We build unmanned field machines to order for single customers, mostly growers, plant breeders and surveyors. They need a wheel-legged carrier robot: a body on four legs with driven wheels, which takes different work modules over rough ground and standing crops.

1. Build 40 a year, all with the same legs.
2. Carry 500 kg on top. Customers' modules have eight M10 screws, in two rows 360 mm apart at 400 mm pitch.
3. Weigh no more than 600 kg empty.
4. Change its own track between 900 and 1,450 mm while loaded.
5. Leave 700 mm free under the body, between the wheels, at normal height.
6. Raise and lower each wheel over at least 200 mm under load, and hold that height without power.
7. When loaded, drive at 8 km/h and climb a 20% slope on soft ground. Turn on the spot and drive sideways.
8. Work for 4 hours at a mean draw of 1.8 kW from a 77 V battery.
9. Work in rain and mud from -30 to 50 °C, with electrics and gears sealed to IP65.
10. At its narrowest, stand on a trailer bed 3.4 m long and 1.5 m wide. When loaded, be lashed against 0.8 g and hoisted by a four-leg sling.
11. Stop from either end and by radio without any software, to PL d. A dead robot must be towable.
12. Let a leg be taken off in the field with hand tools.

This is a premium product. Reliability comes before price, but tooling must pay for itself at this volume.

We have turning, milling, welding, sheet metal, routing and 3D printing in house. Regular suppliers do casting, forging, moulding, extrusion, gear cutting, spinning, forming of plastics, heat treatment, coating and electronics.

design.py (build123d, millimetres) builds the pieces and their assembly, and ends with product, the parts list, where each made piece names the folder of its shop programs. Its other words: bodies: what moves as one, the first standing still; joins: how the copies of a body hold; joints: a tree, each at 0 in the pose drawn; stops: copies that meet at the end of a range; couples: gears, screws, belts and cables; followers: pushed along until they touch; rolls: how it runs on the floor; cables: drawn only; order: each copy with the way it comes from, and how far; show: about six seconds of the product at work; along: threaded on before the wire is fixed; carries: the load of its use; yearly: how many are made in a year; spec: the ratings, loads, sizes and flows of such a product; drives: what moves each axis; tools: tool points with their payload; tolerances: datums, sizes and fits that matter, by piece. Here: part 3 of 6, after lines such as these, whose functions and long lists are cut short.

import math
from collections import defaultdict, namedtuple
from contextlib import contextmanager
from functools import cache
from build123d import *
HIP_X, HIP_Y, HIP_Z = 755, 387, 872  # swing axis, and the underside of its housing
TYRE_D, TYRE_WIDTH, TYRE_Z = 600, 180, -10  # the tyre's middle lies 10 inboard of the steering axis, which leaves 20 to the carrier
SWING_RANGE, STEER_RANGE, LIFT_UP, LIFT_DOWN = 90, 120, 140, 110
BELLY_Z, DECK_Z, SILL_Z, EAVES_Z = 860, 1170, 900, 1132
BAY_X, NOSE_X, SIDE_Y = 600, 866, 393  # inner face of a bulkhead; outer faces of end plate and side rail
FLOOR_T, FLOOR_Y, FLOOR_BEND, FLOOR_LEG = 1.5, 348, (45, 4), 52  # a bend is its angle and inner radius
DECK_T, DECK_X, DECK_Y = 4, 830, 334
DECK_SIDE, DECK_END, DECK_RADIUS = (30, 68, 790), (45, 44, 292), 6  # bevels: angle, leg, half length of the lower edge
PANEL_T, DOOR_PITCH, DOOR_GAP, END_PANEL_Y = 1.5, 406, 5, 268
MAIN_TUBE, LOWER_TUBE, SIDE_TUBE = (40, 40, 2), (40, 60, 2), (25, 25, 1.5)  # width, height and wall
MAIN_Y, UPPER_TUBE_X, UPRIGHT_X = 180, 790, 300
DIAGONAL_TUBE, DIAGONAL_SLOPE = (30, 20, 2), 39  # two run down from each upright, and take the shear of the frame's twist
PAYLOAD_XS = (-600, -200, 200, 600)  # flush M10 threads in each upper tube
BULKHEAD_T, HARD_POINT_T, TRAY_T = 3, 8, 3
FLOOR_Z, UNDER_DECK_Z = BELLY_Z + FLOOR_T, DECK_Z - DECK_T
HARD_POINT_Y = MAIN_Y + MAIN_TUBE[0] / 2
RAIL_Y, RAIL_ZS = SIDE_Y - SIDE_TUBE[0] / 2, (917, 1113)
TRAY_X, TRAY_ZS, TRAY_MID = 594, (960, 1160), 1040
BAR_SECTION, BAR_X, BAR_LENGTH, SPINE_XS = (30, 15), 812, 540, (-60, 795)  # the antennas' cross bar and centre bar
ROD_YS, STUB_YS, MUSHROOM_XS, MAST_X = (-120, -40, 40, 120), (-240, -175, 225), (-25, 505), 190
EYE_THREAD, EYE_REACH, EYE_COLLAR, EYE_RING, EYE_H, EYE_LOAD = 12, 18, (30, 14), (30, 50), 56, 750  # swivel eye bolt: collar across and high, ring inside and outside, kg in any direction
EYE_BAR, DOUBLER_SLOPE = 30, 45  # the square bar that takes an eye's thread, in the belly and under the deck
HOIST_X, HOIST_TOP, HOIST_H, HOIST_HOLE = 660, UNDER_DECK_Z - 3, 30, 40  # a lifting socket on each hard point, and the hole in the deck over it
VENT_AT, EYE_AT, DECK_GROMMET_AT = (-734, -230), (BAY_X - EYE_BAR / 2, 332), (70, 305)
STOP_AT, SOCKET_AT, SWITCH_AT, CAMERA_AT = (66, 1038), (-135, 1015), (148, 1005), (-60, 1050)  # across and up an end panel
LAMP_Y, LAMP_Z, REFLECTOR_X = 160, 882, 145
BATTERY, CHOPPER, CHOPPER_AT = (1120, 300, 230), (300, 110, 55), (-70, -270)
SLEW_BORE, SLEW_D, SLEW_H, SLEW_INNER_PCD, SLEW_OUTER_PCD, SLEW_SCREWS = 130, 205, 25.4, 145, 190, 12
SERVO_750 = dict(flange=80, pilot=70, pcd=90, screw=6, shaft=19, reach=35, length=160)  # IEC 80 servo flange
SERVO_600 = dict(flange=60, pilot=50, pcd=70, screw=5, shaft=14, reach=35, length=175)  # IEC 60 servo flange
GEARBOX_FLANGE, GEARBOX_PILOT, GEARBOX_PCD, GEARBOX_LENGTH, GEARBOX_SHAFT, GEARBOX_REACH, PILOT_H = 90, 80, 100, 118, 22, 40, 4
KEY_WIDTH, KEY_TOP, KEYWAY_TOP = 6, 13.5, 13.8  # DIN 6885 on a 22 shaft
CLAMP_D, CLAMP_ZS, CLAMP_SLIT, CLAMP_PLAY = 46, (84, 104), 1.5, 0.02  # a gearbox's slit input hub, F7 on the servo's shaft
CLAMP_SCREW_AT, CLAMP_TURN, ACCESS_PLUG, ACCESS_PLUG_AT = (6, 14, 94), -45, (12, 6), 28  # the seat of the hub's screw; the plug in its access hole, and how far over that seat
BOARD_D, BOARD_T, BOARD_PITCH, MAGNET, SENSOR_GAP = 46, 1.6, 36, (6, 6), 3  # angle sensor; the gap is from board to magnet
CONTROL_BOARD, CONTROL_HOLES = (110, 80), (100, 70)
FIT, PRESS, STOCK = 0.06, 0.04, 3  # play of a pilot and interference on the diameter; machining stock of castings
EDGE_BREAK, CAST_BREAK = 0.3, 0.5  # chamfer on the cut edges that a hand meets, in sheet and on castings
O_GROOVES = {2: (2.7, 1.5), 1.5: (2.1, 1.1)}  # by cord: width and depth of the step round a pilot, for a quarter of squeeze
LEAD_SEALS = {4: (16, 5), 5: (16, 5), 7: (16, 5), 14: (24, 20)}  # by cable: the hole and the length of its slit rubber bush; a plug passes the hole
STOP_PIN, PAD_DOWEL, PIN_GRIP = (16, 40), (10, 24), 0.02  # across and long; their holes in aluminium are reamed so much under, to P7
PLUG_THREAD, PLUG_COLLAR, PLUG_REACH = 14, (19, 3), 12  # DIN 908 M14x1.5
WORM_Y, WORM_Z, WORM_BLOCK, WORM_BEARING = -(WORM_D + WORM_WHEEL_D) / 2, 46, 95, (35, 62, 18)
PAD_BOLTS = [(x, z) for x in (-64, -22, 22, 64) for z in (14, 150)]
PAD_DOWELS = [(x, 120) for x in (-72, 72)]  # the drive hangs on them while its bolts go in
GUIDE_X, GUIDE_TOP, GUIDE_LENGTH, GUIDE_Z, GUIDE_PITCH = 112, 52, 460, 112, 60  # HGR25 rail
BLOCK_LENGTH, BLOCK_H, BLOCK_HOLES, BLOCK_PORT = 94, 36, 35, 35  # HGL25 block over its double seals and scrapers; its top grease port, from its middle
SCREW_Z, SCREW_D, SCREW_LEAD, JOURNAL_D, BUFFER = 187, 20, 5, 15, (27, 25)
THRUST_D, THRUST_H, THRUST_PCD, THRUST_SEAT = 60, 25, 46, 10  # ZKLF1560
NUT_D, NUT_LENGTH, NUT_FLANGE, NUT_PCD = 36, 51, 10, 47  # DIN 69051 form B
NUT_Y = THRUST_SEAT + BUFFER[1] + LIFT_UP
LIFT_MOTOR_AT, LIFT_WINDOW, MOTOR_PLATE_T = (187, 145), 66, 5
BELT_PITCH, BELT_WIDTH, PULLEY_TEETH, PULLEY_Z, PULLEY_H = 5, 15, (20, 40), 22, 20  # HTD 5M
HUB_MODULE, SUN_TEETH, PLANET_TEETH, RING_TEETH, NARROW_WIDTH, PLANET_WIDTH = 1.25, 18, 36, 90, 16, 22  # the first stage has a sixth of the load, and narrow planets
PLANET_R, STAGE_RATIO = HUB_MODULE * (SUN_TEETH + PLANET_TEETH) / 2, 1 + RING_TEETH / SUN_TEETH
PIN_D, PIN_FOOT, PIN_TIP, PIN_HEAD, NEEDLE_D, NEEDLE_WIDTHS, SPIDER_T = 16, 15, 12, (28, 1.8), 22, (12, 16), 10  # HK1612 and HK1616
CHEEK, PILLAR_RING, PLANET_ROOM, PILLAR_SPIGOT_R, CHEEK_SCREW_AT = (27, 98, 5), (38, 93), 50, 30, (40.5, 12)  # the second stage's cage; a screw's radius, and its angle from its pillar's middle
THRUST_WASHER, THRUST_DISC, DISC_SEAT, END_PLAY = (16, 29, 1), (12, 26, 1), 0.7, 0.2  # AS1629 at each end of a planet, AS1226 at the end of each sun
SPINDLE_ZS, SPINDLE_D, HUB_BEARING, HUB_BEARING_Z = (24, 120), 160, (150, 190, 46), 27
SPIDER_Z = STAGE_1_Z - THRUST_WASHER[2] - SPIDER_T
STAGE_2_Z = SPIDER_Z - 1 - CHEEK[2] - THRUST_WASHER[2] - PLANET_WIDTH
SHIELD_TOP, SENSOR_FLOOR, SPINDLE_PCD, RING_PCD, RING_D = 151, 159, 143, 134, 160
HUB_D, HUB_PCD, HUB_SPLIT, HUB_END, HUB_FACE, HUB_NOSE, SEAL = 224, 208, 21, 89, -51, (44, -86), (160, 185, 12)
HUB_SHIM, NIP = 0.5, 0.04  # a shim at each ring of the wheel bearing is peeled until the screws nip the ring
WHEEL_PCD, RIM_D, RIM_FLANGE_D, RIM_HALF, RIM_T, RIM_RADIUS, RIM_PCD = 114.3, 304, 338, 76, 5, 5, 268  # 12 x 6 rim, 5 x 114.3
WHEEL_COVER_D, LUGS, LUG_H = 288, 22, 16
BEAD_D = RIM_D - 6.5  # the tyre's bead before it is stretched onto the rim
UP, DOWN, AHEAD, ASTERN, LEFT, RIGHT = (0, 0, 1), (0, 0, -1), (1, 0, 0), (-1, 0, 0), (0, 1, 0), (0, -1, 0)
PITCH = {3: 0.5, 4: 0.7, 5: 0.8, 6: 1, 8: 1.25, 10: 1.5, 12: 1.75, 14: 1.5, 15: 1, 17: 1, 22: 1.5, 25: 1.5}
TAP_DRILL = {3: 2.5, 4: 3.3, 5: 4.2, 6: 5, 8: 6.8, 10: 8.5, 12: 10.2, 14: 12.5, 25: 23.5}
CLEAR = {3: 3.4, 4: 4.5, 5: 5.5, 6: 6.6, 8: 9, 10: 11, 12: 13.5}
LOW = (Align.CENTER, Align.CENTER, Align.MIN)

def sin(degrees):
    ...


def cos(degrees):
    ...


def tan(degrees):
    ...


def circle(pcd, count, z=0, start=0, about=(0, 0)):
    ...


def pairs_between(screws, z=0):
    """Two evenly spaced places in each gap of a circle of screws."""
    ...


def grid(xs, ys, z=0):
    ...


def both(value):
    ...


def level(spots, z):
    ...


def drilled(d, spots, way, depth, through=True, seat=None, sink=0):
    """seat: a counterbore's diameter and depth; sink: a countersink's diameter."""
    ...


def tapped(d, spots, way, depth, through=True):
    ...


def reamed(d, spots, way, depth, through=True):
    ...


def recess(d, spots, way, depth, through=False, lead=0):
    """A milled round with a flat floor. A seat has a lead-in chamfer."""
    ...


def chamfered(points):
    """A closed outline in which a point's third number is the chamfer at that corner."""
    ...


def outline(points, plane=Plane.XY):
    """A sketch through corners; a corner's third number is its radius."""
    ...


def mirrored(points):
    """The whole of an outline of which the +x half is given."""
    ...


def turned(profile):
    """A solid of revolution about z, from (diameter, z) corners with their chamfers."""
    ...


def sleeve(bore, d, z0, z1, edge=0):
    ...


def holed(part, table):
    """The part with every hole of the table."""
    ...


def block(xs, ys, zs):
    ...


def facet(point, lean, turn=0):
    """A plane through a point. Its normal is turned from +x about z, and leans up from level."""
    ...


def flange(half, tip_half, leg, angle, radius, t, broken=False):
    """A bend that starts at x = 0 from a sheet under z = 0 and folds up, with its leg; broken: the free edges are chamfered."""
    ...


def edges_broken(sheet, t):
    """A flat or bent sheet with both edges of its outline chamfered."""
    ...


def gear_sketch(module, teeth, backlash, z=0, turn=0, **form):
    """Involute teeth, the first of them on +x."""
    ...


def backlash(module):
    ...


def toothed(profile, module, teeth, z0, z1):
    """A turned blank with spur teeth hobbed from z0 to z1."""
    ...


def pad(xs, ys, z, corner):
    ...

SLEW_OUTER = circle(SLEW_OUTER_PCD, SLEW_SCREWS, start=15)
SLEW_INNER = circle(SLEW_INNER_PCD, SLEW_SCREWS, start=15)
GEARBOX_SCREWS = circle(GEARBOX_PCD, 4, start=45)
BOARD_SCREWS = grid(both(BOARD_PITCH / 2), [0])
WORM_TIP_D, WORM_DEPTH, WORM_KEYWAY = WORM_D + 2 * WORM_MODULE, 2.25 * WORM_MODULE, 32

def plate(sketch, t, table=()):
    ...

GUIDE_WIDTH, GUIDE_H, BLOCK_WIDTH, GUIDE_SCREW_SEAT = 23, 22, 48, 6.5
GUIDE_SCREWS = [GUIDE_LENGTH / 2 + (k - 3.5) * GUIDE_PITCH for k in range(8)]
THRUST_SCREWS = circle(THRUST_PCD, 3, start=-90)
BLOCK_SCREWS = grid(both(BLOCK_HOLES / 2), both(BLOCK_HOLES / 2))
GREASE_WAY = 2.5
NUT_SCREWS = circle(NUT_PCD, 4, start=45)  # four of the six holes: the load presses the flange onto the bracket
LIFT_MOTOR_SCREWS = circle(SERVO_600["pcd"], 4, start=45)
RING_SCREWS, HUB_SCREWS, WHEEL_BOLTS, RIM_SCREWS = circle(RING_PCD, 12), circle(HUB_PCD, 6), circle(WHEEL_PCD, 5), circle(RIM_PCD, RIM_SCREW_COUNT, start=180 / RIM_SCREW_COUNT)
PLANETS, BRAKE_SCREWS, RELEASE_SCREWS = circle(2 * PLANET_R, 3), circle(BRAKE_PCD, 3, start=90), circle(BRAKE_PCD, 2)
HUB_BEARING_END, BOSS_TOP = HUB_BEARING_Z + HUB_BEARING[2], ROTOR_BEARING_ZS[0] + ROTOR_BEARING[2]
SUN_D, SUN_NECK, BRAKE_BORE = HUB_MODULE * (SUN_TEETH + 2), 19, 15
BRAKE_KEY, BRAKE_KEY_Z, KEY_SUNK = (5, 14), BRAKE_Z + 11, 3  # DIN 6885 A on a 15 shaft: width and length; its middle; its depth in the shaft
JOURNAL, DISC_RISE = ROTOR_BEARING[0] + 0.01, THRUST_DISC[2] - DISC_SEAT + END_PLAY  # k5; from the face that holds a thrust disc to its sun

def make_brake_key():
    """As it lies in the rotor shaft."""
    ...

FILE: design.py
HUB_FLOOR = STAGE_2_Z - THRUST_WASHER[2]
SUN_Z, SPLINE_D = HUB_FLOOR + DISC_RISE, 23.5
SUN_LENGTH = SPIDER_Z + SPIDER_T - DISC_SEAT - END_PLAY - SUN_Z
SUN_GEAR = [(0, 0), (SUN_D, 0), (SUN_D, SPIDER_Z - SUN_Z), (SPLINE_D, SPIDER_Z - SUN_Z), (SPLINE_D, SUN_LENGTH), (0, SUN_LENGTH)]  # the planet carrier rests on its shoulder
PLANET_BORE, PLANET_RECESS = NEEDLE_D - 0.02, (30, 3)  # N6 for the drawn cup; the room for the pin's head and its washer
PLANET_D, PLANET_HUB = HUB_MODULE * (PLANET_TEETH + 2), NARROW_WIDTH - PLANET_RECESS[1]
NARROW_PLANET = [(PLANET_BORE, 0, 0.5), (PLANET_D, 0), (PLANET_D, NARROW_WIDTH), (PLANET_RECESS[0], NARROW_WIDTH, 0.3), (PLANET_RECESS[0], PLANET_HUB), (PLANET_BORE, PLANET_HUB, 0.5)]
PLANET = [(PLANET_BORE, 0, 0.5), (PLANET_D, 0), (PLANET_D, PLANET_WIDTH), (PLANET_BORE, PLANET_WIDTH, 0.5)]
RACE_D, FOOT_D, TIP_D = PIN_D - 0.01, PIN_FOOT + 0.03, PIN_TIP + 0.02  # h5 under the needles; s6 in the carrier; p6 in the cheek
SHORT_RACE, LONG_RACE = (hub + 2 * THRUST_WASHER[2] + END_PLAY for hub in (PLANET_HUB, PLANET_WIDTH))
CHEEK_Z, LONG_FOOT, CHEEK_GRIP = HUB_FLOOR + LONG_RACE, HUB_FLOOR - HUB_FACE, CHEEK[2] - END_PLAY


def pin_foot(foot, race):
    """A pin is pressed in up to its shoulder, at z = 0."""
    return [(0, -foot), (FOOT_D, -foot, 0.6), (FOOT_D, 0), (RACE_D, 0), (RACE_D, race)]


SHORT_PIN = [*pin_foot(SPIDER_T, SHORT_RACE), (PIN_HEAD[0], SHORT_RACE), (PIN_HEAD[0], SHORT_RACE + PIN_HEAD[1], 0.4), (0, SHORT_RACE + PIN_HEAD[1])]
LONG_PIN = [*pin_foot(LONG_FOOT, LONG_RACE)[:-1], (RACE_D, LONG_RACE, 0.3), (TIP_D, LONG_RACE), (TIP_D, LONG_RACE + CHEEK_GRIP, 0.4), (0, LONG_RACE + CHEEK_GRIP)]


def pin_holes(d, spots, z, depth):
    return reamed(d, level(spots, z), DOWN, depth)._replace(sink=round(d) + 0.4)


def make_short_planet_pin():
    """It bears 1.1 kN at most, and its head keeps the planet on."""
    return turned(SHORT_PIN)


def make_long_planet_pin():
    """It is held at both ends, and its shoulders shut it in between the hub cover and the cheek."""
    return turned(LONG_PIN)


def make_sun_gear():
    return toothed(SUN_GEAR, HUB_MODULE, SUN_TEETH, 0, SUN_LENGTH)


def make_narrow_planet():
    return toothed(NARROW_PLANET, HUB_MODULE, PLANET_TEETH, 0, NARROW_WIDTH)


def make_planet():
    return toothed(PLANET, HUB_MODULE, PLANET_TEETH, 0, PLANET_WIDTH)


SPLINE = dict(module=HUB_MODULE, teeth=SUN_TEETH, backlash=0, tip=0.5, root=1.0)  # the planet carrier drives the sun by its teeth
SPLINE_BORE, DISC_SEAT_D = HUB_MODULE * (SUN_TEETH - 2), THRUST_DISC[1] + 0.3
PLANET_CARRIER = [(SPLINE_BORE, 0, 0.5), (100, 0, 0.5), (100, SPIDER_T, 0.5), (DISC_SEAT_D, SPIDER_T), (DISC_SEAT_D, SPIDER_T - DISC_SEAT), (SPLINE_BORE, SPIDER_T - DISC_SEAT)]
PLANET_CARRIER_HOLES = [pin_holes(PIN_FOOT, PLANETS, SPIDER_T, SPIDER_T), drilled(20, circle(2 * PLANET_R, 3, SPIDER_T, start=60), DOWN, SPIDER_T)]  # the grease passes between the pins


def make_planet_carrier():
    with BuildPart() as part:
        add(turned(PLANET_CARRIER))
        extrude(gear_sketch(**SPLINE), SPIDER_T, dir=UP, mode=Mode.SUBTRACT)
    return holed(part.part, PLANET_CARRIER_HOLES)


RING_GAPS = dict(module=HUB_MODULE, teeth=RING_TEETH, backlash=-backlash(HUB_MODULE), tip=1.25, root=0.9)
SHIM_Z = HUB_BEARING_Z - HUB_SHIM + NIP
RING_GEAR = [(HUB_MODULE * (RING_TEETH - 1.8), STAGE_2_Z), (RING_D - 12, STAGE_2_Z, 1), (RING_D - 12, HUB_SPLIT - 9), (RING_D, HUB_SPLIT - 3), (RING_D, SHIM_Z, 0.5), (HUB_BEARING[0] + FIT, SHIM_Z, 0.5), (HUB_BEARING[0] + FIT, SPINDLE_ZS[0]),
             (HUB_MODULE * (RING_TEETH - 1.8), SPINDLE_ZS[0])]
RING_SEAT = 8
RING_GEAR_HOLES = [drilled(CLEAR[6], level(RING_SCREWS, STAGE_2_Z), UP, SPINDLE_ZS[0] - STAGE_2_Z, seat=(11, RING_SEAT)),
                   drilled(10, pairs_between(RING_SCREWS, STAGE_2_Z), UP, SPINDLE_ZS[0] - STAGE_2_Z)]  # those between the screws lighten it


def make_ring_gear():
    with BuildPart() as part:
        add(turned(RING_GEAR))
        extrude(gear_sketch(**RING_GAPS, z=STAGE_2_Z, turn=180 / RING_TEETH), SPINDLE_ZS[0] - STAGE_2_Z, dir=UP, mode=Mode.SUBTRACT)
    return holed(part.part, RING_GEAR_HOLES)


HUB_FLANGE, HUB_SEAT = 12, HUB_BEARING[1] - 0.04  # N6, for the outer ring turns under its load; the barrel is steel, so the fit stays from -30 to 100 C
HUB_STEP = (HUB_BEARING[1] + 2 * O_GROOVES[2][0], HUB_SPLIT + O_GROOVES[2][1])
HUB_SCALLOP = (202, 20, 40)  # both flanges are scalloped between their screws: the diameter that is left, a scallop's width and its angle
STUD_KNURL, STUD_HEAD, HUB_ROOM = 13, (19, 4), 154
HUB_BARREL = [(HUB_SEAT, HUB_STEP[1], 0.5), HUB_STEP, (HUB_STEP[0], HUB_SPLIT), (HUB_D, HUB_SPLIT, 0.5), (HUB_D, HUB_SPLIT + HUB_FLANGE, 1), (199, HUB_SPLIT + HUB_FLANGE),
              (199, HUB_BEARING_END + 3), (193, HUB_BEARING_END + 8), (193, HUB_END, 1), (SEAL[1], HUB_END, 1), (SEAL[1], HUB_END - SEAL[2]),
              (180, HUB_END - SEAL[2]), (180, HUB_BEARING_END), (HUB_SEAT, HUB_BEARING_END)]
HUB_BARREL_HOLES = [tapped(8, level(HUB_SCREWS, HUB_SPLIT), UP, HUB_FLANGE)]
HUB_COVER = [(0, HUB_NOSE[1]), (HUB_NOSE[0] - 0.2, HUB_NOSE[1], 1), (HUB_NOSE[0] - 0.2, HUB_FACE), (168, HUB_FACE, 3), (168, HUB_SPLIT - HUB_FLANGE - 17), (186, HUB_SPLIT - HUB_FLANGE - 8), (186, HUB_SPLIT - HUB_FLANGE), (HUB_D, HUB_SPLIT - HUB_FLANGE, 1),
             (HUB_D, HUB_SPLIT, 0.5), (HUB_SEAT - FIT, HUB_SPLIT), (HUB_SEAT - FIT, SHIM_Z, 0.5), (178, SHIM_Z), (178, HUB_SPLIT), (HUB_ROOM, HUB_SPLIT - 12), (HUB_ROOM, HUB_FLOOR), (0, HUB_FLOOR)]
HUB_PLUG_AT = (-54, 0, HUB_FACE + PLUG_COLLAR[1] + 1)  # sunk behind the rim: up to fill with 0.14 litre of semi-fluid gear grease, which stands below the rotor's seal and the breather; down to drain
HUB_VENT_AT, HUB_VENT_NOTCH = (-15.5, 0, HUB_NOSE[1] + 9), 14  # the breather lies in a notch of the nose, behind the wheel cover, and a pillar shields its passage
PILLAR_SPIGOTS = circle(2 * PILLAR_SPIGOT_R, 3, start=60)
CHEEK_SCREWS = [p for turn in both(CHEEK_SCREW_AT[1]) for p in circle(2 * CHEEK_SCREW_AT[0], 3, start=60 + turn)]
HUB_COVER_HOLES = [drilled(CLEAR[8], level(HUB_SCREWS, HUB_SPLIT), DOWN, HUB_FLANGE), drilled(STUD_KNURL, level(WHEEL_BOLTS, HUB_FLOOR), DOWN, HUB_FLOOR - HUB_FACE, seat=(STUD_HEAD[0] + 1, STUD_HEAD[1] + 0.5)),
                   pin_holes(PIN_FOOT - 0.01, PLANETS, HUB_FLOOR, LONG_FOOT), recess(DISC_SEAT_D, [(0, 0, HUB_FLOOR)], DOWN, DISC_SEAT), tapped(8, [(0, 0, HUB_NOSE[1])], UP, 17, False),
                   recess(PLUG_COLLAR[0] + 2, level([HUB_PLUG_AT], HUB_FACE), UP, HUB_PLUG_AT[2] - HUB_FACE), tapped(PLUG_THREAD, [HUB_PLUG_AT], UP, HUB_FLOOR - HUB_PLUG_AT[2]),
                   tapped(5, level(CHEEK_SCREWS, CHEEK_Z), DOWN, 13, False), tapped(5, [HUB_VENT_AT], UP, 9, False), drilled(TAP_DRILL[5], [HUB_VENT_AT], UP, HUB_FLOOR - HUB_VENT_AT[2])]
PLANET_CHEEK = sleeve(*CHEEK[:2], 0, CHEEK[2], 0.3)
CHEEK_HOLES = [pin_holes(PIN_TIP, PLANETS + PILLAR_SPIGOTS, CHEEK[2], CHEEK[2]), drilled(CLEAR[5], level(CHEEK_SCREWS, CHEEK[2]), DOWN, CHEEK[2], sink=11.2)]


def scallop_arcs():
    """The middle line of each scallop in the hub's flanges."""
    d, width, angle = HUB_SCALLOP
    middles = [(k + 0.5) * 360 / len(HUB_SCREWS) for k in range(len(HUB_SCREWS))]
    return [Edge.make_circle((d + width) / 2, start_angle=middle - angle / 2, end_angle=middle + angle / 2) for middle in middles]


def hub_scallops():
    with BuildSketch(Plane.XY.offset(HUB_SPLIT)) as sketch:
        for arc in scallop_arcs():
            SlotArc(arc, HUB_SCALLOP[1])
    return sketch.sketch


def make_hub_barrel():
    with BuildPart() as part:
        add(turned(HUB_BARREL))
        extrude(hub_scallops(), HUB_FLANGE, dir=UP, mode=Mode.SUBTRACT)
    return holed(part.part, HUB_BARREL_HOLES)


def make_hub_cover():
    """Three pillars stand between the planets, and their spigots take the cheek. Of a pin's 6.4 kN at 650 N m the cheek takes 2.6;
    the rest swings the pressure at the mouth of the pin's N7 hole by 44 MPa, where the loosest fit keeps 57 at 100 C."""
    with BuildPart() as part:
        add(turned(HUB_COVER))
        extrude(hub_scallops(), HUB_FLANGE, dir=DOWN, mode=Mode.SUBTRACT)
        with BuildSketch(Plane.XY.offset(HUB_FLOOR)):
            Circle(PILLAR_RING[1] / 2)
            Circle(PILLAR_RING[0] / 2, mode=Mode.SUBTRACT)
            with Locations(*PLANETS):
                Circle(PLANET_ROOM / 2, mode=Mode.SUBTRACT)
        extrude(amount=LONG_RACE)
        with Locations(*level(PILLAR_SPIGOTS, CHEEK_Z)):
            add(turned([(0, 0), (PIN_TIP, 0), (PIN_TIP, CHEEK_GRIP, 0.4), (0, CHEEK_GRIP)]))
        with BuildSketch(Plane.XY.offset(HUB_VENT_AT[2])):
            SlotCenterPoint((-HUB_NOSE[0] / 2, 0), HUB_VENT_AT[:2], HUB_VENT_NOTCH)
        extrude(amount=HUB_NOSE[1] - HUB_VENT_AT[2], mode=Mode.SUBTRACT)
    return holed(part.part, HUB_COVER_HOLES)


def make_planet_cheek():
    return holed(turned(PLANET_CHEEK), CHEEK_HOLES)


# ================================================================ wheel. Each rim half stands on the face where the two meet.
RIM_SPLIT = HUB_FACE - RIM_T
DEEP_RIM, SHALLOW_RIM, VALVE_Z = RIM_HALF + TYRE_Z - RIM_SPLIT, RIM_HALF - TYRE_Z + RIM_SPLIT, 92  # the shallow half's bead seat reaches 20 from its flange
RIM_HOLES = [drilled(CLEAR[12], level(WHEEL_BOLTS, 0), UP, RIM_T), drilled(CLEAR[6], RIM_SCREWS, UP, RIM_T)]
DEEP_RIM_HOLES = [*RIM_HOLES, drilled(11.5, [(RIM_D / 2, 0, VALVE_Z)], ASTERN, RIM_T + 1)]


def rim_half(depth):
    """Disc, bead seat and flange of one thickness."""
    r, small, large = RIM_D / 2, RIM_RADIUS, RIM_RADIUS + RIM_T
    with BuildPart() as part:
        revolve(outline([(HUB_NOSE[0] / 2, 0), (r, 0, large), (r, depth, small), (RIM_FLANGE_D / 2, depth), (RIM_FLANGE_D / 2, depth + RIM_T),
                         (r - RIM_T, depth + RIM_T, large), (r - RIM_T, RIM_T, small), (HUB_NOSE[0] / 2, RIM_T)], Plane.XZ), Axis.Z)
        chamfer(part.edges().filter_by(GeomType.CIRCLE).group_by(SortBy.RADIUS)[-1], EDGE_BREAK)
    return part.part


def make_deep_rim():
    return holed(rim_half(DEEP_RIM), DEEP_RIM_HOLES)


def make_shallow_rim():
    return holed(rim_half(SHALLOW_RIM), RIM_HOLES)


def wheel_cover_blank():
    with BuildSketch() as sketch:
        Circle(WHEEL_COVER_D / 2)
        Circle(CLEAR[8] / 2, mode=Mode.SUBTRACT)
        with Locations(*grid(both(48), both(34))):
            SlotOverall(66, 9, mode=Mode.SUBTRACT)
    return sketch.sketch


def make_wheel_cover():
    with BuildPart() as part:
        extrude(wheel_cover_blank(), PANEL_T, dir=UP)
        chamfer(part.faces().filter_by(Plane.XY).edges(), EDGE_BREAK)
    return part.part


def tyre_section(r, half, bead):
    """From one bead over sidewall, shoulder and crown to the other."""
    side = [(BEAD_D / 2, bead - RIM_RADIUS - 3), (RIM_D / 2 + RIM_RADIUS, bead), (RIM_FLANGE_D / 2 + 3, bead), (195, half - 3), (215, half), (r - 34, half - 2), (r - 18, half - 9), (r - 8, half - 24), (r - 2, 34)]
    return [*side, (r, 0), *((x, -z) for x, z in reversed(side))]


def make_tyre():
    r, half = TYRE_D / 2, TYRE_WIDTH / 2
    outer, inner = tyre_section(r - LUG_H, half - 2, RIM_HALF), tyre_section(r - LUG_H - 9, half - 10, RIM_HALF - 12)
    with BuildPart() as lugs:
        extrude(outline([(-24, -6), (6, -12), (28, 24), (0, 31)], Plane.YZ.offset(r - LUG_H - 6)), LUG_H + 10, dir=AHEAD)
        shoulder = [(r - LUG_H - 9, 42), (r + 2, 42), (r - 6, half - 12), (r - 18, half), (r - 56, half), (r - 66, half - 7), (r - 42, half - 12), (r - LUG_H - 13, half - 24)]
        extrude(outline(shoulder, Plane.XZ.offset(-10)), 36, dir=LEFT)
        Cylinder(r, 2 * TYRE_WIDTH, mode=Mode.INTERSECT)
    other = lugs.part.mirror(Plane.XY)
    with BuildPart() as part:
        revolve(outline(outer, Plane.XZ), Axis.Z)
        revolve(outline(inner, Plane.XZ), Axis.Z, mode=Mode.SUBTRACT)
        add([Rot(0, 0, 90 + 360 / LUGS * (k + shift)) * lug for shift, row in ((0, lugs.part), (0.5, other)) for lug in row.solids() for k in range(LUGS)], clean=False)
    return part.part

# ================================================================ welded frame. Tubes lie along x, about their middle.
DECK_SCREW_XS, TRAY_SCREW_XS, TRAY_FOOT_Z, DOOR_SCREW_X = range(-775, 776, 50), (-540, -200, 200, 540), 974, 172
MAIN_ZS = (FLOOR_Z + LOWER_TUBE[1] / 2, UNDER_DECK_Z - MAIN_TUBE[1] / 2)
UPRIGHT_ZS = (FLOOR_Z + LOWER_TUBE[1], UNDER_DECK_Z - MAIN_TUBE[1])
UPRIGHT_LENGTH, POST_LENGTH = UPRIGHT_ZS[1] - UPRIGHT_ZS[0], RAIL_ZS[1] - RAIL_ZS[0] - SIDE_TUBE[0]
RIVET_NUTS = {5: (7, 11), 8: (11, 17), 10: (13, 21)}  # by thread: hole and length
DIAGONAL_TOP = UPRIGHT_ZS[1] - 2 - DIAGONAL_TUBE[1] / 2 / cos(DIAGONAL_SLOPE)  # its axis on the upright's face
DIAGONAL_LENGTH = (DIAGONAL_TOP - UPRIGHT_ZS[0]) / sin(DIAGONAL_SLOPE)
UPPER_TUBE_HOLES = [*(drilled(RIVET_NUTS[d][0], grid(xs, [0], MAIN_TUBE[1] / 2), DOWN, MAIN_TUBE[2]) for d, xs in ((8, DECK_SCREW_XS), (10, PAYLOAD_XS))),
                    drilled(RIVET_NUTS[5][0], grid(TRAY_SCREW_XS, [MAIN_TUBE[0] / 2]), RIGHT, MAIN_TUBE[2])]
UPRIGHT_HOLES = [drilled(RIVET_NUTS[5][0], [(TRAY_FOOT_Z - sum(UPRIGHT_ZS) / 2, MAIN_TUBE[0] / 2, 0)], RIGHT, MAIN_TUBE[2])]
SIDE_RAIL_HOLES = [drilled(RIVET_NUTS[5][0], grid([k * DOOR_PITCH + x for k in (-1, 0, 1) for x in both(DOOR_SCREW_X)], [SIDE_TUBE[0] / 2]), RIGHT, SIDE_TUBE[2])]


def box_tube(section, length, table=()):
    width, height, wall = section
    with BuildPart() as part:
        with BuildSketch(Plane.YZ):
            RectangleRounded(width, height, 2 * wall)
            RectangleRounded(width - 2 * wall, height - 2 * wall, wall, mode=Mode.SUBTRACT)
        extrude(amount=length / 2, both=True)
    return holed(part.part, table)


def make_upper_tube():
    return box_tube(MAIN_TUBE, 2 * UPPER_TUBE_X, UPPER_TUBE_HOLES)


def make_lower_tube():
    return box_tube(LOWER_TUBE, 2 * BAY_X)


def make_upright():
    return box_tube(MAIN_TUBE, UPRIGHT_LENGTH, UPRIGHT_HOLES)


def make_diagonal():
    """From the upright, at x = 0, to the lower tube."""
    with BuildPart() as part:
        with Locations((DIAGONAL_LENGTH / 2, 0, 0)):
            add(box_tube(DIAGONAL_TUBE, DIAGONAL_LENGTH + 2 * DIAGONAL_TUBE[1]))
        split(bisect_by=facet((0, 0, 0), DIAGONAL_SLOPE))
        split(bisect_by=facet((DIAGONAL_LENGTH, 0, 0), 90 + DIAGONAL_SLOPE))
    return part.part


def make_side_rail():
    return box_tube(SIDE_TUBE, 2 * BAY_X, SIDE_RAIL_HOLES)


def make_side_post():
    return box_tube(SIDE_TUBE, POST_LENGTH)


FLOOR_X, TONGUE_Y = BAY_X + BULKHEAD_T, HARD_POINT_Y + HARD_POINT_T
BATTERY_SCREWS, BATTERY_PINS, BATTERY_PIN_D = grid((-500, 0, 500), both(110)), grid(both(440), [0]), 16
BATTERY_FLOAT = 2  # ISO 273 coarse, for holes that lie a metre apart
CHOPPER_SCREWS = grid(both(CHOPPER[0] / 2 - 12), both(CHOPPER[1] / 2 - 12))
EYES = grid(both(EYE_AT[0]), both(EYE_AT[1]))
CROSS_EYES = grid(both(FLOOR_X + EYE_BAR / 2), both(HARD_POINT_Y - EYE_BAR / 2))  # for the straps that cross under the belly


def on_floor(spots):
    """Places on the brake chopper, as they lie on the floor."""
    return [(CHOPPER_AT[0] + x, CHOPPER_AT[1] + y, 0) for x, y, _ in spots]


def floor_blank():
    """The flat between the bends."""
    half = [(TONGUE_Y + 4, NOSE_X), (TONGUE_Y + 4, FLOOR_X, 4), (FLOOR_Y, FLOOR_X), (FLOOR_Y, -FLOOR_X), (TONGUE_Y + 4, -FLOOR_X, 4), (TONGUE_Y + 4, -NOSE_X)]
    with BuildSketch() as sketch:
        add(outline([(y, x, *r) for x, y, *r in reversed(mirrored(half))]))
        for spots, d in ((BATTERY_SCREWS, 8 + BATTERY_FLOAT), (BATTERY_PINS, BATTERY_PIN_D + BATTERY_FLOAT), (EYES + CROSS_EYES, CLEAR[EYE_THREAD]), (on_floor(CHOPPER_SCREWS), CLEAR[5])):
            with Locations(*spots):
                Circle(d / 2, mode=Mode.SUBTRACT)
    return sketch.sketch


def make_floor():
    with BuildPart() as part:
        extrude(floor_blank(), FLOOR_T, dir=UP)
        with Locations(*(Plane((0, side * FLOOR_Y, FLOOR_T), x_dir=(0, side, 0), z_dir=UP).location for side in (-1, 1))):
            add(flange(FLOOR_X, FLOOR_X, FLOOR_LEG, *FLOOR_BEND, FLOOR_T))
    return edges_broken(part.part, FLOOR_T)


DOUBLER_Y = FLOOR_Y - EYE_BAR / 2 / sin(DOUBLER_SLOPE)  # the middle of its foot, whose toe ends at the floor's bend
DOUBLER_LENGTH = (SIDE_Y - SIDE_TUBE[0] - DOUBLER_Y) / cos(DOUBLER_SLOPE)
DOUBLER_UP, EYE_OFFSET = (sin(DOUBLER_SLOPE), 0, cos(DOUBLER_SLOPE)), EYE_AT[1] - DOUBLER_Y
DOUBLER_DEPTH = EYE_BAR / 2 / cos(DOUBLER_SLOPE) + (EYE_OFFSET + EYE_THREAD / 2) * tan(DOUBLER_SLOPE)
EYE_DOUBLER_HOLES = [tapped(EYE_THREAD, [(EYE_OFFSET * cos(DOUBLER_SLOPE), 0, -EYE_OFFSET * sin(DOUBLER_SLOPE))], DOUBLER_UP, math.ceil(DOUBLER_DEPTH))]
HOISTS = grid(both(HOIST_X), both(TONGUE_Y + EYE_BAR / 2))
LIFTING_SOCKET_HOLES = [tapped(EYE_THREAD, [(HOIST_H / 2, 0, 0)], ASTERN, HOIST_H)]


def make_eye_doubler():
    """A knee from the floor, at x = 0, to the lower side rail, with its flank on the bulkhead: the three take a strap's pull in their own planes."""
    with BuildPart() as part:
        with Locations((DOUBLER_LENGTH / 2, 0, 0)):
            Box(DOUBLER_LENGTH + 2 * EYE_BAR, EYE_BAR, EYE_BAR)
        split(bisect_by=facet((0, 0, 0), 90 - DOUBLER_SLOPE))
        split(bisect_by=facet((DOUBLER_LENGTH, 0, 0), 180 - DOUBLER_SLOPE))
    return holed(part.part, EYE_DOUBLER_HOLES)


def make_lifting_socket():
    """It takes an eye bolt, from above to hoist or from below to lash; its thread runs through, and so drains."""
    with BuildPart() as part:
        Box(HOIST_H, EYE_BAR, EYE_BAR)
    return holed(part.part, LIFTING_SOCKET_HOLES)


LEG_CABLE_YS, LEG_CABLE_Z, CONNECTOR_THREAD, LAMP_HOLE = {"Steering connector": 300, "Leg connector": 340}, 1098, 25, 20
WINDOW, WINDOW_Z = (260, 208, 25), 164  # length, height and corner; its middle over the floor
PAD_WINDOW = [(80, 34, 20), (80, 104, 16), (54, 104, 6), (54, 126, 14)]  # half of the hard point's window, between its rows of bolts and clear of its dowels


def bulkhead_blank():
    """Across the body, with y at its height over the floor."""
    top, eaves, motor_y = UNDER_DECK_Z - FLOOR_Z, EAVES_Z - FLOOR_Z - 1, HIP_Y + WORM_Y
    notch = (MAIN_Y - MAIN_TUBE[0] / 2 - 0.2, MAIN_Y + MAIN_TUBE[0] / 2 + 0.2, top - MAIN_TUBE[0])
    with BuildSketch() as sketch:
        add(outline(mirrored([(TONGUE_Y, 0), (TONGUE_Y, 125, 20), (motor_y + 66, 125, 20), (motor_y + 66, 0), (FLOOR_Y, 0), (SIDE_Y, SIDE_Y - FLOOR_Y), (SIDE_Y, eaves), (DECK_Y - 2, top),
                              (notch[1], top), (notch[1], notch[2]), (notch[0], notch[2]), (notch[0], top)])))
        with Locations((0, WINDOW_Z)):
            RectangleRounded(*WINDOW, mode=Mode.SUBTRACT)
        with Locations(*grid([side * y for side in (-1, 1) for y in LEG_CABLE_YS.values()], [LEG_CABLE_Z - FLOOR_Z])):
            Circle(CONNECTOR_THREAD / 2 + 0.25, mode=Mode.SUBTRACT)
    return sketch.sketch


def make_bulkhead():
    return plate(bulkhead_blank(), BULKHEAD_T)


def hard_point_blank():
    """About the swing axis, with y at the height over HIP_Z."""
    x0, x1, y0, y1 = FLOOR_X - HIP_X, NOSE_X - BULKHEAD_T - HIP_X, FLOOR_Z - HIP_Z, UNDER_DECK_Z - HIP_Z - 12
    with BuildSketch() as sketch:
        add(outline([(x0, y0), (x1, y0), (x1, EAVES_Z - HIP_Z - 2), (UPPER_TUBE_X - HIP_X, y1), (x0, y1)]))
        with Locations(*PAD_BOLTS):
            Circle(CLEAR[12] / 2, mode=Mode.SUBTRACT)
        add(outline(mirrored(PAD_WINDOW)), mode=Mode.SUBTRACT)  # the housing's pad shuts and bridges this window
    return sketch.sketch


HARD_POINT_HOLES = [reamed(PAD_DOWEL[0] + 0.1, level(PAD_DOWELS, HARD_POINT_T), DOWN, HARD_POINT_T)]  # from a jig on the welded frame, so the four hips stand true to each other


def make_hard_point():
    return plate(hard_point_blank(), HARD_POINT_T, HARD_POINT_HOLES)


# End plate and end panels: x across, y at the height over the belly.
END_SCREWS = grid(both(192), (70, 256))
LAMP_SCREWS, LAMP_LEADS = (grid([side * (LAMP_Y + x) for side in (-1, 1) for x in xs], [LAMP_Z - BELLY_Z]) for xs in ((-80, 25), (-30,)))
FITTING_SCREWS = {"Charge socket": grid(both(36), [0]), "Service switch": grid([0], both(33)), "Camera": grid(both(52), [0])}
FITTINGS = {"Charge socket": (SOCKET_AT, 50), "Service switch": (SWITCH_AT, 48), "Camera": (CAMERA_AT, 12)}  # place, and hole in the panel
ANTENNA_END, FRONT_END = ("Charge socket", "Service switch"), ("Camera",)


def on_panel(at, spots=((0, 0),), z=PANEL_T):
    return [(at[0] + p[0], at[1] - BELLY_Z + p[1], z) for p in spots]


def fitting_screws(name, z):
    return on_panel(FITTINGS[name][0], FITTING_SCREWS[name], z)


END_PLATE_HOLES = [tapped(5, level(END_SCREWS, BULKHEAD_T), DOWN, BULKHEAD_T),
                   tapped(4, level(LAMP_SCREWS, BULKHEAD_T) + [p for name in FITTINGS for p in fitting_screws(name, BULKHEAD_T)], DOWN, BULKHEAD_T)]


def end_plate_blank():
    """It carries the twist from one hard point to the other, so each fitting has only a round hole."""
    with BuildSketch() as sketch:
        add(pad(both(TONGUE_Y), (FLOOR_T, EAVES_Z - BELLY_Z - 2), 0, 1))
        for spots, d in ((LAMP_LEADS, LAMP_HOLE), (on_panel(STOP_AT), 36), *((on_panel(at), hole + 3) for at, hole in FITTINGS.values())):
            with Locations(*level(spots, 0)):
                Circle(d / 2, mode=Mode.SUBTRACT)
    return sketch.sketch


def make_end_plate():
    return plate(end_plate_blank(), BULKHEAD_T, END_PLATE_HOLES)


def end_panel_blank(fittings):
    with BuildSketch() as sketch:
        add(pad(both(END_PANEL_Y), (-2, EAVES_Z - BELLY_Z + 1), 0, 6))
        rounds = [(END_SCREWS, CLEAR[5]), (LAMP_SCREWS, CLEAR[4]), (LAMP_LEADS, LAMP_HOLE + 3), (on_panel(STOP_AT), 22.5)]  # IEC 60947 hole for the stop button
        for name in fittings:
            rounds += [(on_panel(FITTINGS[name][0]), FITTINGS[name][1] + 1), (fitting_screws(name, 0), CLEAR[4])]
        for spots, d in rounds:
            with Locations(*level(spots, 0)):
                Circle(d / 2, mode=Mode.SUBTRACT)
    return sketch.sketch


def make_rear_panel():
    return edges_broken(plate(end_panel_blank(ANTENNA_END), PANEL_T), PANEL_T)


def make_front_panel():
    return edges_broken(plate(end_panel_blank(FRONT_END), PANEL_T), PANEL_T)


DOOR_SCREWS = grid(both(DOOR_SCREW_X), [z - SILL_Z for z in RAIL_ZS])


def side_door_blank():
    with BuildSketch() as sketch:
        add(pad(both((DOOR_PITCH - DOOR_GAP) / 2), (0, EAVES_Z - SILL_Z - 1), 0, 5))
        with Locations(*DOOR_SCREWS):
            Circle(CLEAR[5] / 2, mode=Mode.SUBTRACT)
    return sketch.sketch


def make_side_door():
    return edges_broken(plate(side_door_blank(), PANEL_T), PANEL_T)


# ================================================================ deck and antenna bars
DECK_SCREWS = grid(DECK_SCREW_XS, both(MAIN_Y))  # the deck closes the frame's box, and takes its share of the twist
SPINE_X, SPINE_LENGTH = sum(SPINE_XS) / 2, SPINE_XS[1] - SPINE_XS[0]

CROSS_BAR_SCREWS, SPINE_SCREWS = (-80, 80, -262, 262), (60, 380, 740)
CROSS_BAR_HOLES = [tapped(10, grid(ROD_YS + STUB_YS, [0], BAR_SECTION[1]), DOWN, BAR_SECTION[1]), drilled(CLEAR[6], grid(CROSS_BAR_SCREWS, [0], BAR_SECTION[1]), DOWN, BAR_SECTION[1])]
CENTRE_BAR_HOLES = [tapped(10, grid([x - SPINE_X for x in (*MUSHROOM_XS, MAST_X)], [0], BAR_SECTION[1]), DOWN, BAR_SECTION[1]),
                    drilled(CLEAR[6], grid([x - SPINE_X for x in SPINE_SCREWS], [0], BAR_SECTION[1]), DOWN, BAR_SECTION[1])]
BAR_SCREWS = grid([BAR_X], CROSS_BAR_SCREWS) + grid(SPINE_SCREWS, [0])
ANTENNA_SPOTS, DECK_GROMMET_HOLE = grid([BAR_X], ROD_YS + STUB_YS) + grid(MUSHROOM_XS, [0]), 12
DECK_HOLES = [tapped(6, level(BAR_SCREWS, DECK_T), DOWN, DECK_T), drilled(CLEAR[10], grid(PAYLOAD_XS, both(MAIN_Y), DECK_T), DOWN, DECK_T, sink=CLEAR[10] + 1)]
DECK_CORNER = 6
DECK_FLANGES = [(turn, reach, half - DECK_CORNER, bevel) for reach, half, bevel, turns in ((DECK_X, DECK_Y, DECK_END, (0, 180)), (DECK_Y, DECK_X, DECK_SIDE, (90, 270))) for turn in turns]


def deck_blank():
    """The flat between the bends."""
    with BuildSketch() as sketch:
        add(outline(chamfered([(x * DECK_X, y * DECK_Y, DECK_CORNER) for x, y in ((1, 1), (-1, 1), (-1, -1), (1, -1))])))
        for spots, d in ((DECK_SCREWS, CLEAR[8]), (ANTENNA_SPOTS, 8), ([VENT_AT], 12.5), ([DECK_GROMMET_AT], DECK_GROMMET_HOLE), (HOISTS, HOIST_HOLE)):
            with Locations(*spots):
                Circle(d / 2, mode=Mode.SUBTRACT)
    return sketch.sketch


def make_deck():
    with BuildPart() as part:
        extrude(deck_blank(), DECK_T, dir=UP)
        chamfer([edge for face in part.faces().filter_by(Plane.XY) for edge in face.outer_wire().edges() if edge.length < 2 * DECK_CORNER], EDGE_BREAK)
        for turn, reach, half, (angle, leg, tip_half) in DECK_FLANGES:
            way = Vector(cos(turn), sin(turn), 0)
            with Locations(Plane(way * reach, x_dir=way, z_dir=DOWN).location):
                add(flange(half, tip_half, leg, angle, DECK_RADIUS, DECK_T, broken=True))
    return holed(part.part, DECK_HOLES)


def flat_bar(length, table):
    with BuildPart() as part:
        Box(length, *BAR_SECTION, align=LOW)
    return holed(part.part, table)


def make_cross_bar():
    return flat_bar(BAR_LENGTH, CROSS_BAR_HOLES)


def make_centre_bar():
    return flat_bar(SPINE_LENGTH, CENTRE_BAR_HOLES)


# ================================================================ trays and boards. A tray has x along the body and y up from TRAY_MID.
UNITS = {"Hip driver": (150, 100, 50), "Contactor": (56, 70, 70), "Fuse block": (220, 100, 55), "Converter": (130, 100, 45), "Computer": (190, 100, 60), "Receiver": (140, 100, 50),
         "Safety relay": (70, 100, 50)}
EAR, EAR_T, HIP_DRIVER_X, CONTROL_BOARD_X = 16, 4, 470, 206
POWER_UNITS = [("Contactor", 120), ("Contactor", 225), ("Fuse block", -70), ("Converter", -290)]
CONTROL_UNITS = [("Computer", -265), ("Receiver", -65), ("Safety relay", 78)]
HIP_UNITS = [("Hip driver", x) for x in both(HIP_DRIVER_X)]
TRAY_SCREWS = grid(TRAY_SCREW_XS, [MAIN_ZS[1] - TRAY_MID]) + grid(both(UPRIGHT_X), [TRAY_FOOT_Z - TRAY_MID])
TRAY_SLOT_XS, TRAY_SLOT_Z, TRAY_SLOT = (-450, -212, -70, 74, 212, 450), 1110, (128, 32, 7)
CONTROL_PLUGS = {"supply": (37, 30), "safety": (-10, 30), "front lamps": (14, 30), "rear lamps": (-36, 30), "computer": (-30, -29), "bus": (30, -29)}
CONTROL_CABLES = {**dict.fromkeys(CONTROL_PLUGS, 5), "front lamps": 4, "rear lamps": 4, "computer": 7}
HOOD, HOOD_WALL, HOOD_CROWN = (124, 94, 37), 5, 5
HOOD_SCREWS = grid(both(HOOD[0] / 2 + 4), both(24))
CONTROL_BOARD_SCREWS = grid(both(CONTROL_HOLES[0] / 2), both(CONTROL_HOLES[1] / 2))


def ear_screws(name, x=0, z=0):
    return grid([x + u for u in both((UNITS[name][0] + EAR) / 2)], [0], z)


def tray_blank():
    with BuildSketch() as sketch:
        add(pad(both(TRAY_X), [z - TRAY_MID for z in TRAY_ZS], 0, 8))
        with Locations(*TRAY_SCREWS):
            Circle(CLEAR[5] / 2, mode=Mode.SUBTRACT)
        with Locations(*grid(TRAY_SLOT_XS, [TRAY_SLOT_Z - TRAY_MID])):
            RectangleRounded(*TRAY_SLOT, mode=Mode.SUBTRACT)
    return sketch.sketch


def tray_holes(units):
    return [tapped(5, [p for name, x in units + HIP_UNITS for p in ear_screws(name, x, TRAY_T)], DOWN, TRAY_T)]


POWER_TRAY_HOLES = tray_holes(POWER_UNITS)
CONTROL_TRAY_HOLES = [*tray_holes(CONTROL_UNITS), tapped(3, [(CONTROL_BOARD_X + x, y, TRAY_T) for x, y, _ in CONTROL_BOARD_SCREWS], DOWN, TRAY_T),
                      tapped(3, [(CONTROL_BOARD_X + x, y, TRAY_T) for x, y, _ in HOOD_SCREWS], DOWN, TRAY_T)]


def make_power_tray():
    return plate(tray_blank(), TRAY_T, POWER_TRAY_HOLES)


def make_control_tray():
    return plate(tray_blank(), TRAY_T, CONTROL_TRAY_HOLES)


BOARD_HOLE, BOARD_CORNER = 3.2, 3


def make_sensor_board():
    with BuildPart() as part:
        Cylinder(BOARD_D / 2, BOARD_T, align=LOW)
    return holed(part.part, [drilled(BOARD_HOLE, BOARD_SCREWS, UP, BOARD_T)])


def make_control_board():
    return plate(pad(both(CONTROL_BOARD[0] / 2), both(CONTROL_BOARD[1] / 2), 0, BOARD_CORNER), BOARD_T, [drilled(BOARD_HOLE, CONTROL_BOARD_SCREWS, UP, BOARD_T)])


def hood_outline(inset, z=0):
    return pad(both(HOOD[0] / 2 - inset), both(HOOD[1] / 2 - inset), z, 11 - inset)


def hood_groove(width, z):
    with BuildSketch(Plane.XY.offset(z)) as sketch:
        add(hood_outline((HOOD_WALL - width) / 2))
        add(hood_outline((HOOD_WALL + width) / 2), mode=Mode.SUBTRACT)
    return sketch.sketch


def make_board_hood():
    """Keeps the weather off the control board: an O-ring lies in its rim, and each cable leaves through a rubber bush."""
    width, depth = O_GROOVES[2]
    with BuildPart() as part:
        extrude(hood_outline(0), HOOD[2], dir=UP)
        for x, y, _ in HOOD_SCREWS:
            extrude(pad((x - 9 * (x > 0) - 4 * (x < 0), x + 9 * (x < 0) + 4 * (x > 0)), (y - 4, y + 4), 0, 2), HOOD[2], dir=UP)
        extrude(hood_outline(HOOD_WALL), HOOD[2] - HOOD_CROWN, dir=UP, mode=Mode.SUBTRACT)
        extrude(hood_groove(width, 0), depth, dir=UP, mode=Mode.SUBTRACT)
    entries = [drilled(LEAD_SEALS[d][0], level([CONTROL_PLUGS[name]], HOOD[2]), DOWN, HOOD_CROWN) for name, d in CONTROL_CABLES.items()]
    return holed(part.part, [*entries, drilled(3.6, HOOD_SCREWS, UP, HOOD[2])])


# ================================================================ bought parts
RUN = 0.2  # drawn between the parts of a unit that turn in each other


def threads(*table):
    """A bought part's tapped holes."""
    return [{"male": False, "d": h.d, "pitch": PITCH[h.d], "from": list(p), "to": list(Vector(p) + Vector(h.way) * h.depth)} for h in table if h.kind == "tap" for p in h.spots]


def stud(d, z0, z1, pitch=None):
    return [{"male": True, "d": d, "pitch": pitch or PITCH[d], "from": [0, 0, z0], "to": [0, 0, z1]}]


def fused(*shapes):
    with BuildPart() as part:
        add(list(shapes))
    return part.part


def hexagon(flats, z0, z1):
    with BuildPart() as part:
        with BuildSketch(Plane.XY.offset(z0)):
            RegularPolygon(flats / 2, 6, major_radius=False)
        extrude(amount=z1 - z0)
    return part.part


def bearing_ring(size, inner):
    bore, d, width = size
    part = (bore + 0.36 * (d - bore))
    return turned(sleeve(bore, part, 0, width, 0.3) if inner else sleeve(part + RUN, d, 0, width, 0.3))


SLEW_RACE = 164
HEAD_RING_HOLES, OUTER_RING_HOLES = (tapped(8, level(spots, SLEW_H), DOWN, SLEW_H) for spots in (SLEW_INNER, SLEW_OUTER))


def make_slewing_outer_ring():
    return holed(turned(sleeve(SLEW_RACE + RUN, SLEW_D, 0, SLEW_H, 1)), [OUTER_RING_HOLES])


def slewing_inner_ring(holes):
    return holed(turned(sleeve(SLEW_BORE, SLEW_RACE, 0, SLEW_H, 1)), [holes])


def make_swing_inner_ring():
    return slewing_inner_ring(drilled(CLEAR[8], level(SLEW_INNER, SLEW_H), DOWN, SLEW_H))


def make_steering_inner_ring():
    return slewing_inner_ring(HEAD_RING_HOLES)


FLANGE_T, SERVO_PILOT_H, PLUG_Z = 10, 3, 120
SERVO_SCREWS = circle(SERVO_750["pcd"], 4, start=45)
LIFT_MOTOR_HOLES = tapped(5, LIFT_MOTOR_SCREWS, UP, FLANGE_T)


def servo_case(size, holes):
    """The flange's face is z = 0, and the shaft points to -z."""
    half = size["flange"] / 2
    square = lambda corner: outline(chamfered([(x * half, y * half, corner) for x, y in ((1, 1), (-1, 1), (-1, -1), (1, -1))]))
    with BuildPart() as part:
        extrude(pad(both(half), both(half), 0, 6), FLANGE_T, dir=UP)
        extrude(square(0.64 * half), size["length"], dir=UP)
        add(turned(sleeve(0, size["pilot"], -SERVO_PILOT_H, 0)))
    return holed(part.part, [holes, recess(size["shaft"] + RUN, [(0, 0, -SERVO_PILOT_H)], UP, size["length"] - 20)])


def servo_shaft(size):
    return turned(sleeve(0, size["shaft"], -size["reach"], size["length"] - 20 - SERVO_PILOT_H - RUN, 0.5))


LIFT_KEY = (5, 9)  # DIN 6885 on a 14 shaft: width, and top from the axis


LIFT_SOCKET = Pos(0, -15, SERVO_600["length"])  # on the case's end, where it passes the shelf's window and has 40 of room for its plug
LIFT_PLUG, LIFT_THREAD = (21, 26, 17, 32), 17  # across and high, its outlet's height and reach; M17x1


def keyed_socket(d):
    return fused(turned(sleeve(0, d + 4, 0, SOCKET_H, 0.5)), block(both(1), (0, d / 2 + 3), (0, SOCKET_H - 1)))


def make_lift_servo_case():
    return fused(servo_case(SERVO_600, LIFT_MOTOR_HOLES), LIFT_SOCKET * turned(sleeve(0, LIFT_THREAD, 0, SOCKET_H, 0.5)))


def make_lift_plug():
    """From the socket's mouth; its cable leaves toward -y."""
    d, high, outlet, reach = LIFT_PLUG
    with BuildPart() as part:
        add(turned([(0, 0), (LIFT_THREAD, 0), (LIFT_THREAD, 1 - SOCKET_H), (d, 1 - SOCKET_H, 0.5), (d, high, 3), (0, high)]))
        with Locations((0, 0, outlet)):
            Cylinder(6.5, reach, rotation=(90, 0, 0), align=LOW)
    return part.part


def make_lift_servo_shaft():
    return fused(servo_shaft(SERVO_600), block((4, LIFT_KEY[1]), both(LIFT_KEY[0] / 2), (1 - SERVO_600["reach"], -12)))


def make_servo_case():
    half = SERVO_750["flange"] / 2
    return fused(servo_case(SERVO_750, drilled(CLEAR[6], SERVO_SCREWS, UP, FLANGE_T)), block((half, half + 20), both(12), (PLUG_Z, PLUG_Z + 30)))


GEARBOX_CORE, GEARBOX_SPLIT = 40, 70
GEARBOX_HOLES = [drilled(CLEAR[6], GEARBOX_SCREWS, UP, FLANGE_T), tapped(6, circle(SERVO_750["pcd"], 4, GEARBOX_LENGTH), DOWN, 14)]
OUTPUT_HOLE = tapped(8, [(0, 0, -GEARBOX_REACH)], UP, 22, False)
CLAMP_WAY = (-cos(CLAMP_TURN), -sin(CLAMP_TURN), 0)


def over_clamp_seat(height):
    """The place on the clamp screw's axis that lies so far over its seat."""
    return [tuple((Vector(CLAMP_SCREW_AT) + (height, 0, 0)).rotate(Axis.Z, CLAMP_TURN))]


CLAMP_HOLES = [drilled(CLEAR[6], over_clamp_seat(CLAMP_D / 2), CLAMP_WAY, CLAMP_D / 2 + CLAMP_SCREW_AT[0], seat=(11, CLAMP_D / 2)),
               tapped(6, over_clamp_seat(-CLAMP_SCREW_AT[0] - CLAMP_SLIT / 2), CLAMP_WAY, 20)]


def make_gearbox_case():
    """The motor's flange stands at 45 degrees to the front one, so that a straight driver reaches both sets of screws."""
    with BuildPart() as part:
        extrude(pad(both(GEARBOX_FLANGE / 2), both(GEARBOX_FLANGE / 2), 0, 8), FLANGE_T, dir=UP)
        add(turned(sleeve(0, GEARBOX_PILOT, -PILOT_H, GEARBOX_LENGTH, 0.5)))
        extrude(Rot(0, 0, 45) * pad(both(SERVO_750["flange"] / 2), both(SERVO_750["flange"] / 2), GEARBOX_LENGTH - 18, 6), 18, dir=UP)
    return holed(part.part, [*GEARBOX_HOLES, recess(GEARBOX_CORE + RUN, [(0, 0, -PILOT_H)], UP, GEARBOX_LENGTH + PILOT_H), recess(54, [(0, 0, -PILOT_H)], UP, 2),
                             recess(SERVO_750["pilot"] + FIT, [(0, 0, GEARBOX_LENGTH)], DOWN, PILOT_H), recess(CLAMP_D + 4, [(0, 0, GEARBOX_LENGTH)], DOWN, GEARBOX_LENGTH - CLAMP_ZS[0] + 1),
                             drilled(ACCESS_PLUG[0], over_clamp_seat(GEARBOX_PILOT / 2), CLAMP_WAY, GEARBOX_PILOT / 2)])


def make_gearbox_input():
    """The servo's shaft slides in, and an M6 screw across the slit draws the hub shut: 12 kN hold 27 N m by friction, where the servo gives 7.2."""
    (low, top), foot, bore = CLAMP_ZS, GEARBOX_LENGTH - SERVO_750["reach"] - 2, SERVO_750["shaft"] + CLAMP_PLAY
    with BuildPart() as part:
        add(turned([(0, GEARBOX_SPLIT + RUN), (GEARBOX_CORE, GEARBOX_SPLIT + RUN), (GEARBOX_CORE, low), (CLAMP_D, low), (CLAMP_D, top), (bore, top, 1), (bore, foot), (0, foot)]))
        with Locations(Rot(0, 0, CLAMP_TURN)):
            add([block(both(CLAMP_SLIT / 2), (0, CLAMP_D), CLAMP_ZS), block(both(CLAMP_D), (0, CLAMP_D), (low, low + CLAMP_SLIT))], mode=Mode.SUBTRACT)
    return holed(part.part, CLAMP_HOLES)


def make_gearbox_output():
    """With its key."""
    shaft = turned([(0, -GEARBOX_REACH), (GEARBOX_SHAFT, -GEARBOX_REACH, 0.5), (GEARBOX_SHAFT, -PILOT_H), (28, -PILOT_H), (28, 0), (GEARBOX_CORE, 0), (GEARBOX_CORE, GEARBOX_SPLIT), (0, GEARBOX_SPLIT)])
    return holed(fused(shaft, block((6, KEY_TOP), both(KEY_WIDTH / 2), (-PILOT_H - WORM_KEYWAY + 1, -PILOT_H - 2))), [OUTPUT_HOLE])


GUIDE_HOLES = tapped(6, grid([0], GUIDE_SCREWS), UP, 12, False)
BLOCK_TAPS = tapped(6, level(BLOCK_SCREWS, BLOCK_H), DOWN, 9, False)
PORT_SEAL, PORT_AT = (4, 2), [(0, -BLOCK_PORT, BLOCK_H)]  # bore and cord of the O-ring that the slide plate squeezes round the end cap's grease port
PORT_HOLES = [recess(PORT_SEAL[0] + 2 * PORT_SEAL[1], PORT_AT, DOWN, O_GROOVES[PORT_SEAL[1]][1]), drilled(GREASE_WAY, PORT_AT, DOWN, BLOCK_H - GUIDE_H)]


def guide_section(grow):
    w = GUIDE_WIDTH / 2 + grow
    return outline(mirrored([(w, 0), (w, 7), (w - 3, 10), (w - 3, 13), (w, 16), (w, GUIDE_H + grow)]), Plane.XZ)


def make_guide_rail():
    with BuildPart() as part:
        extrude(guide_section(0), GUIDE_LENGTH, dir=LEFT)
    return holed(part.part, [GUIDE_HOLES])


def make_guide_block():
    with BuildPart() as part:
        add(block(both(BLOCK_WIDTH / 2), both(29), (5.5, BLOCK_H)))
        add(block(both(BLOCK_WIDTH / 2 - 1), both(BLOCK_LENGTH / 2), (5.5, BLOCK_H - 1)))
        extrude(guide_section(0.05), BLOCK_LENGTH, both=True, mode=Mode.SUBTRACT)
    return holed(part.part, [BLOCK_TAPS, *PORT_HOLES])


# The ball screw and its fittings: z up from the yoke's underside
SCREW_FOOT, LOCKNUT_Z, LOCKNUT_H = -(NUT_Y + NUT_LENGTH + LIFT_DOWN + BUFFER[1]), PULLEY_Z + PULLEY_H, 7
SCREW_END_HOLE = tapped(8, [(0, 0, SCREW_FOOT)], UP, 22, False)
PULLEY_KEY = Pos(0, 0, PULLEY_Z + PULLEY_H / 2 - BRAKE_KEY_Z)  # a key like the brake's


def make_ball_screw():
    top = LOCKNUT_Z + LOCKNUT_H + 1
    with BuildPart() as part:
        add(turned([(0, SCREW_FOOT), (SCREW_D, SCREW_FOOT, 0.5), (SCREW_D, -THRUST_SEAT), (JOURNAL_D, -THRUST_SEAT), (JOURNAL_D, top, 0.5), (0, top)]))
        add(PULLEY_KEY * make_brake_key(), mode=Mode.SUBTRACT)
    return holed(part.part, [SCREW_END_HOLE])


def make_ball_nut():
    with BuildPart() as part:
        add(turned([(SCREW_D + RUN, NUT_FLANGE - NUT_LENGTH), (NUT_D, NUT_FLANGE - NUT_LENGTH, 1), (NUT_D, 0), (58, 0), (58, NUT_FLANGE), (SCREW_D + RUN, NUT_FLANGE)]))
        Box(60, 44, 4 * NUT_LENGTH, mode=Mode.INTERSECT)
    return holed(part.part, [drilled(CLEAR[6], NUT_SCREWS + circle(NUT_PCD, 2), UP, NUT_FLANGE)])


def make_thrust_outer_ring():
    return holed(turned(sleeve(29 + RUN, THRUST_D, 0, THRUST_H, 0.5)), [drilled(CLEAR[6], level(THRUST_SCREWS, THRUST_H), DOWN, THRUST_H)])


def make_thrust_inner_ring():
    return turned(sleeve(JOURNAL_D, 29, 0, THRUST_H, 0.3))


def make_locknut():
    with BuildPart() as part:
        add(turned(sleeve(JOURNAL_D, 25, 0, LOCKNUT_H, 0.5)))
        with PolarLocations(12.5, 4):
            Box(4, 4, LOCKNUT_H, align=LOW, mode=Mode.SUBTRACT)
    return part.part


BELT_SPAN, BELT_T, TOOTH_H, PULLEY_HUB = math.dist((0, SCREW_Z), LIFT_MOTOR_AT), 1.7, 2.1, 12
PULLEY_DS = [teeth * BELT_PITCH / math.pi - 1.14 for teeth in PULLEY_TEETH]


def pulley(k, bore):
    with BuildPart() as part:
        add(turned(sleeve(bore, PULLEY_DS[k], 0, PULLEY_H)))
        with Locations((0, 0, 1.5)), PolarLocations(PULLEY_DS[k] / 2 - TOOTH_H + 1.6, PULLEY_TEETH[k]):
            Cylinder(1.6, PULLEY_H - 3, align=LOW, mode=Mode.SUBTRACT)
    return part.part
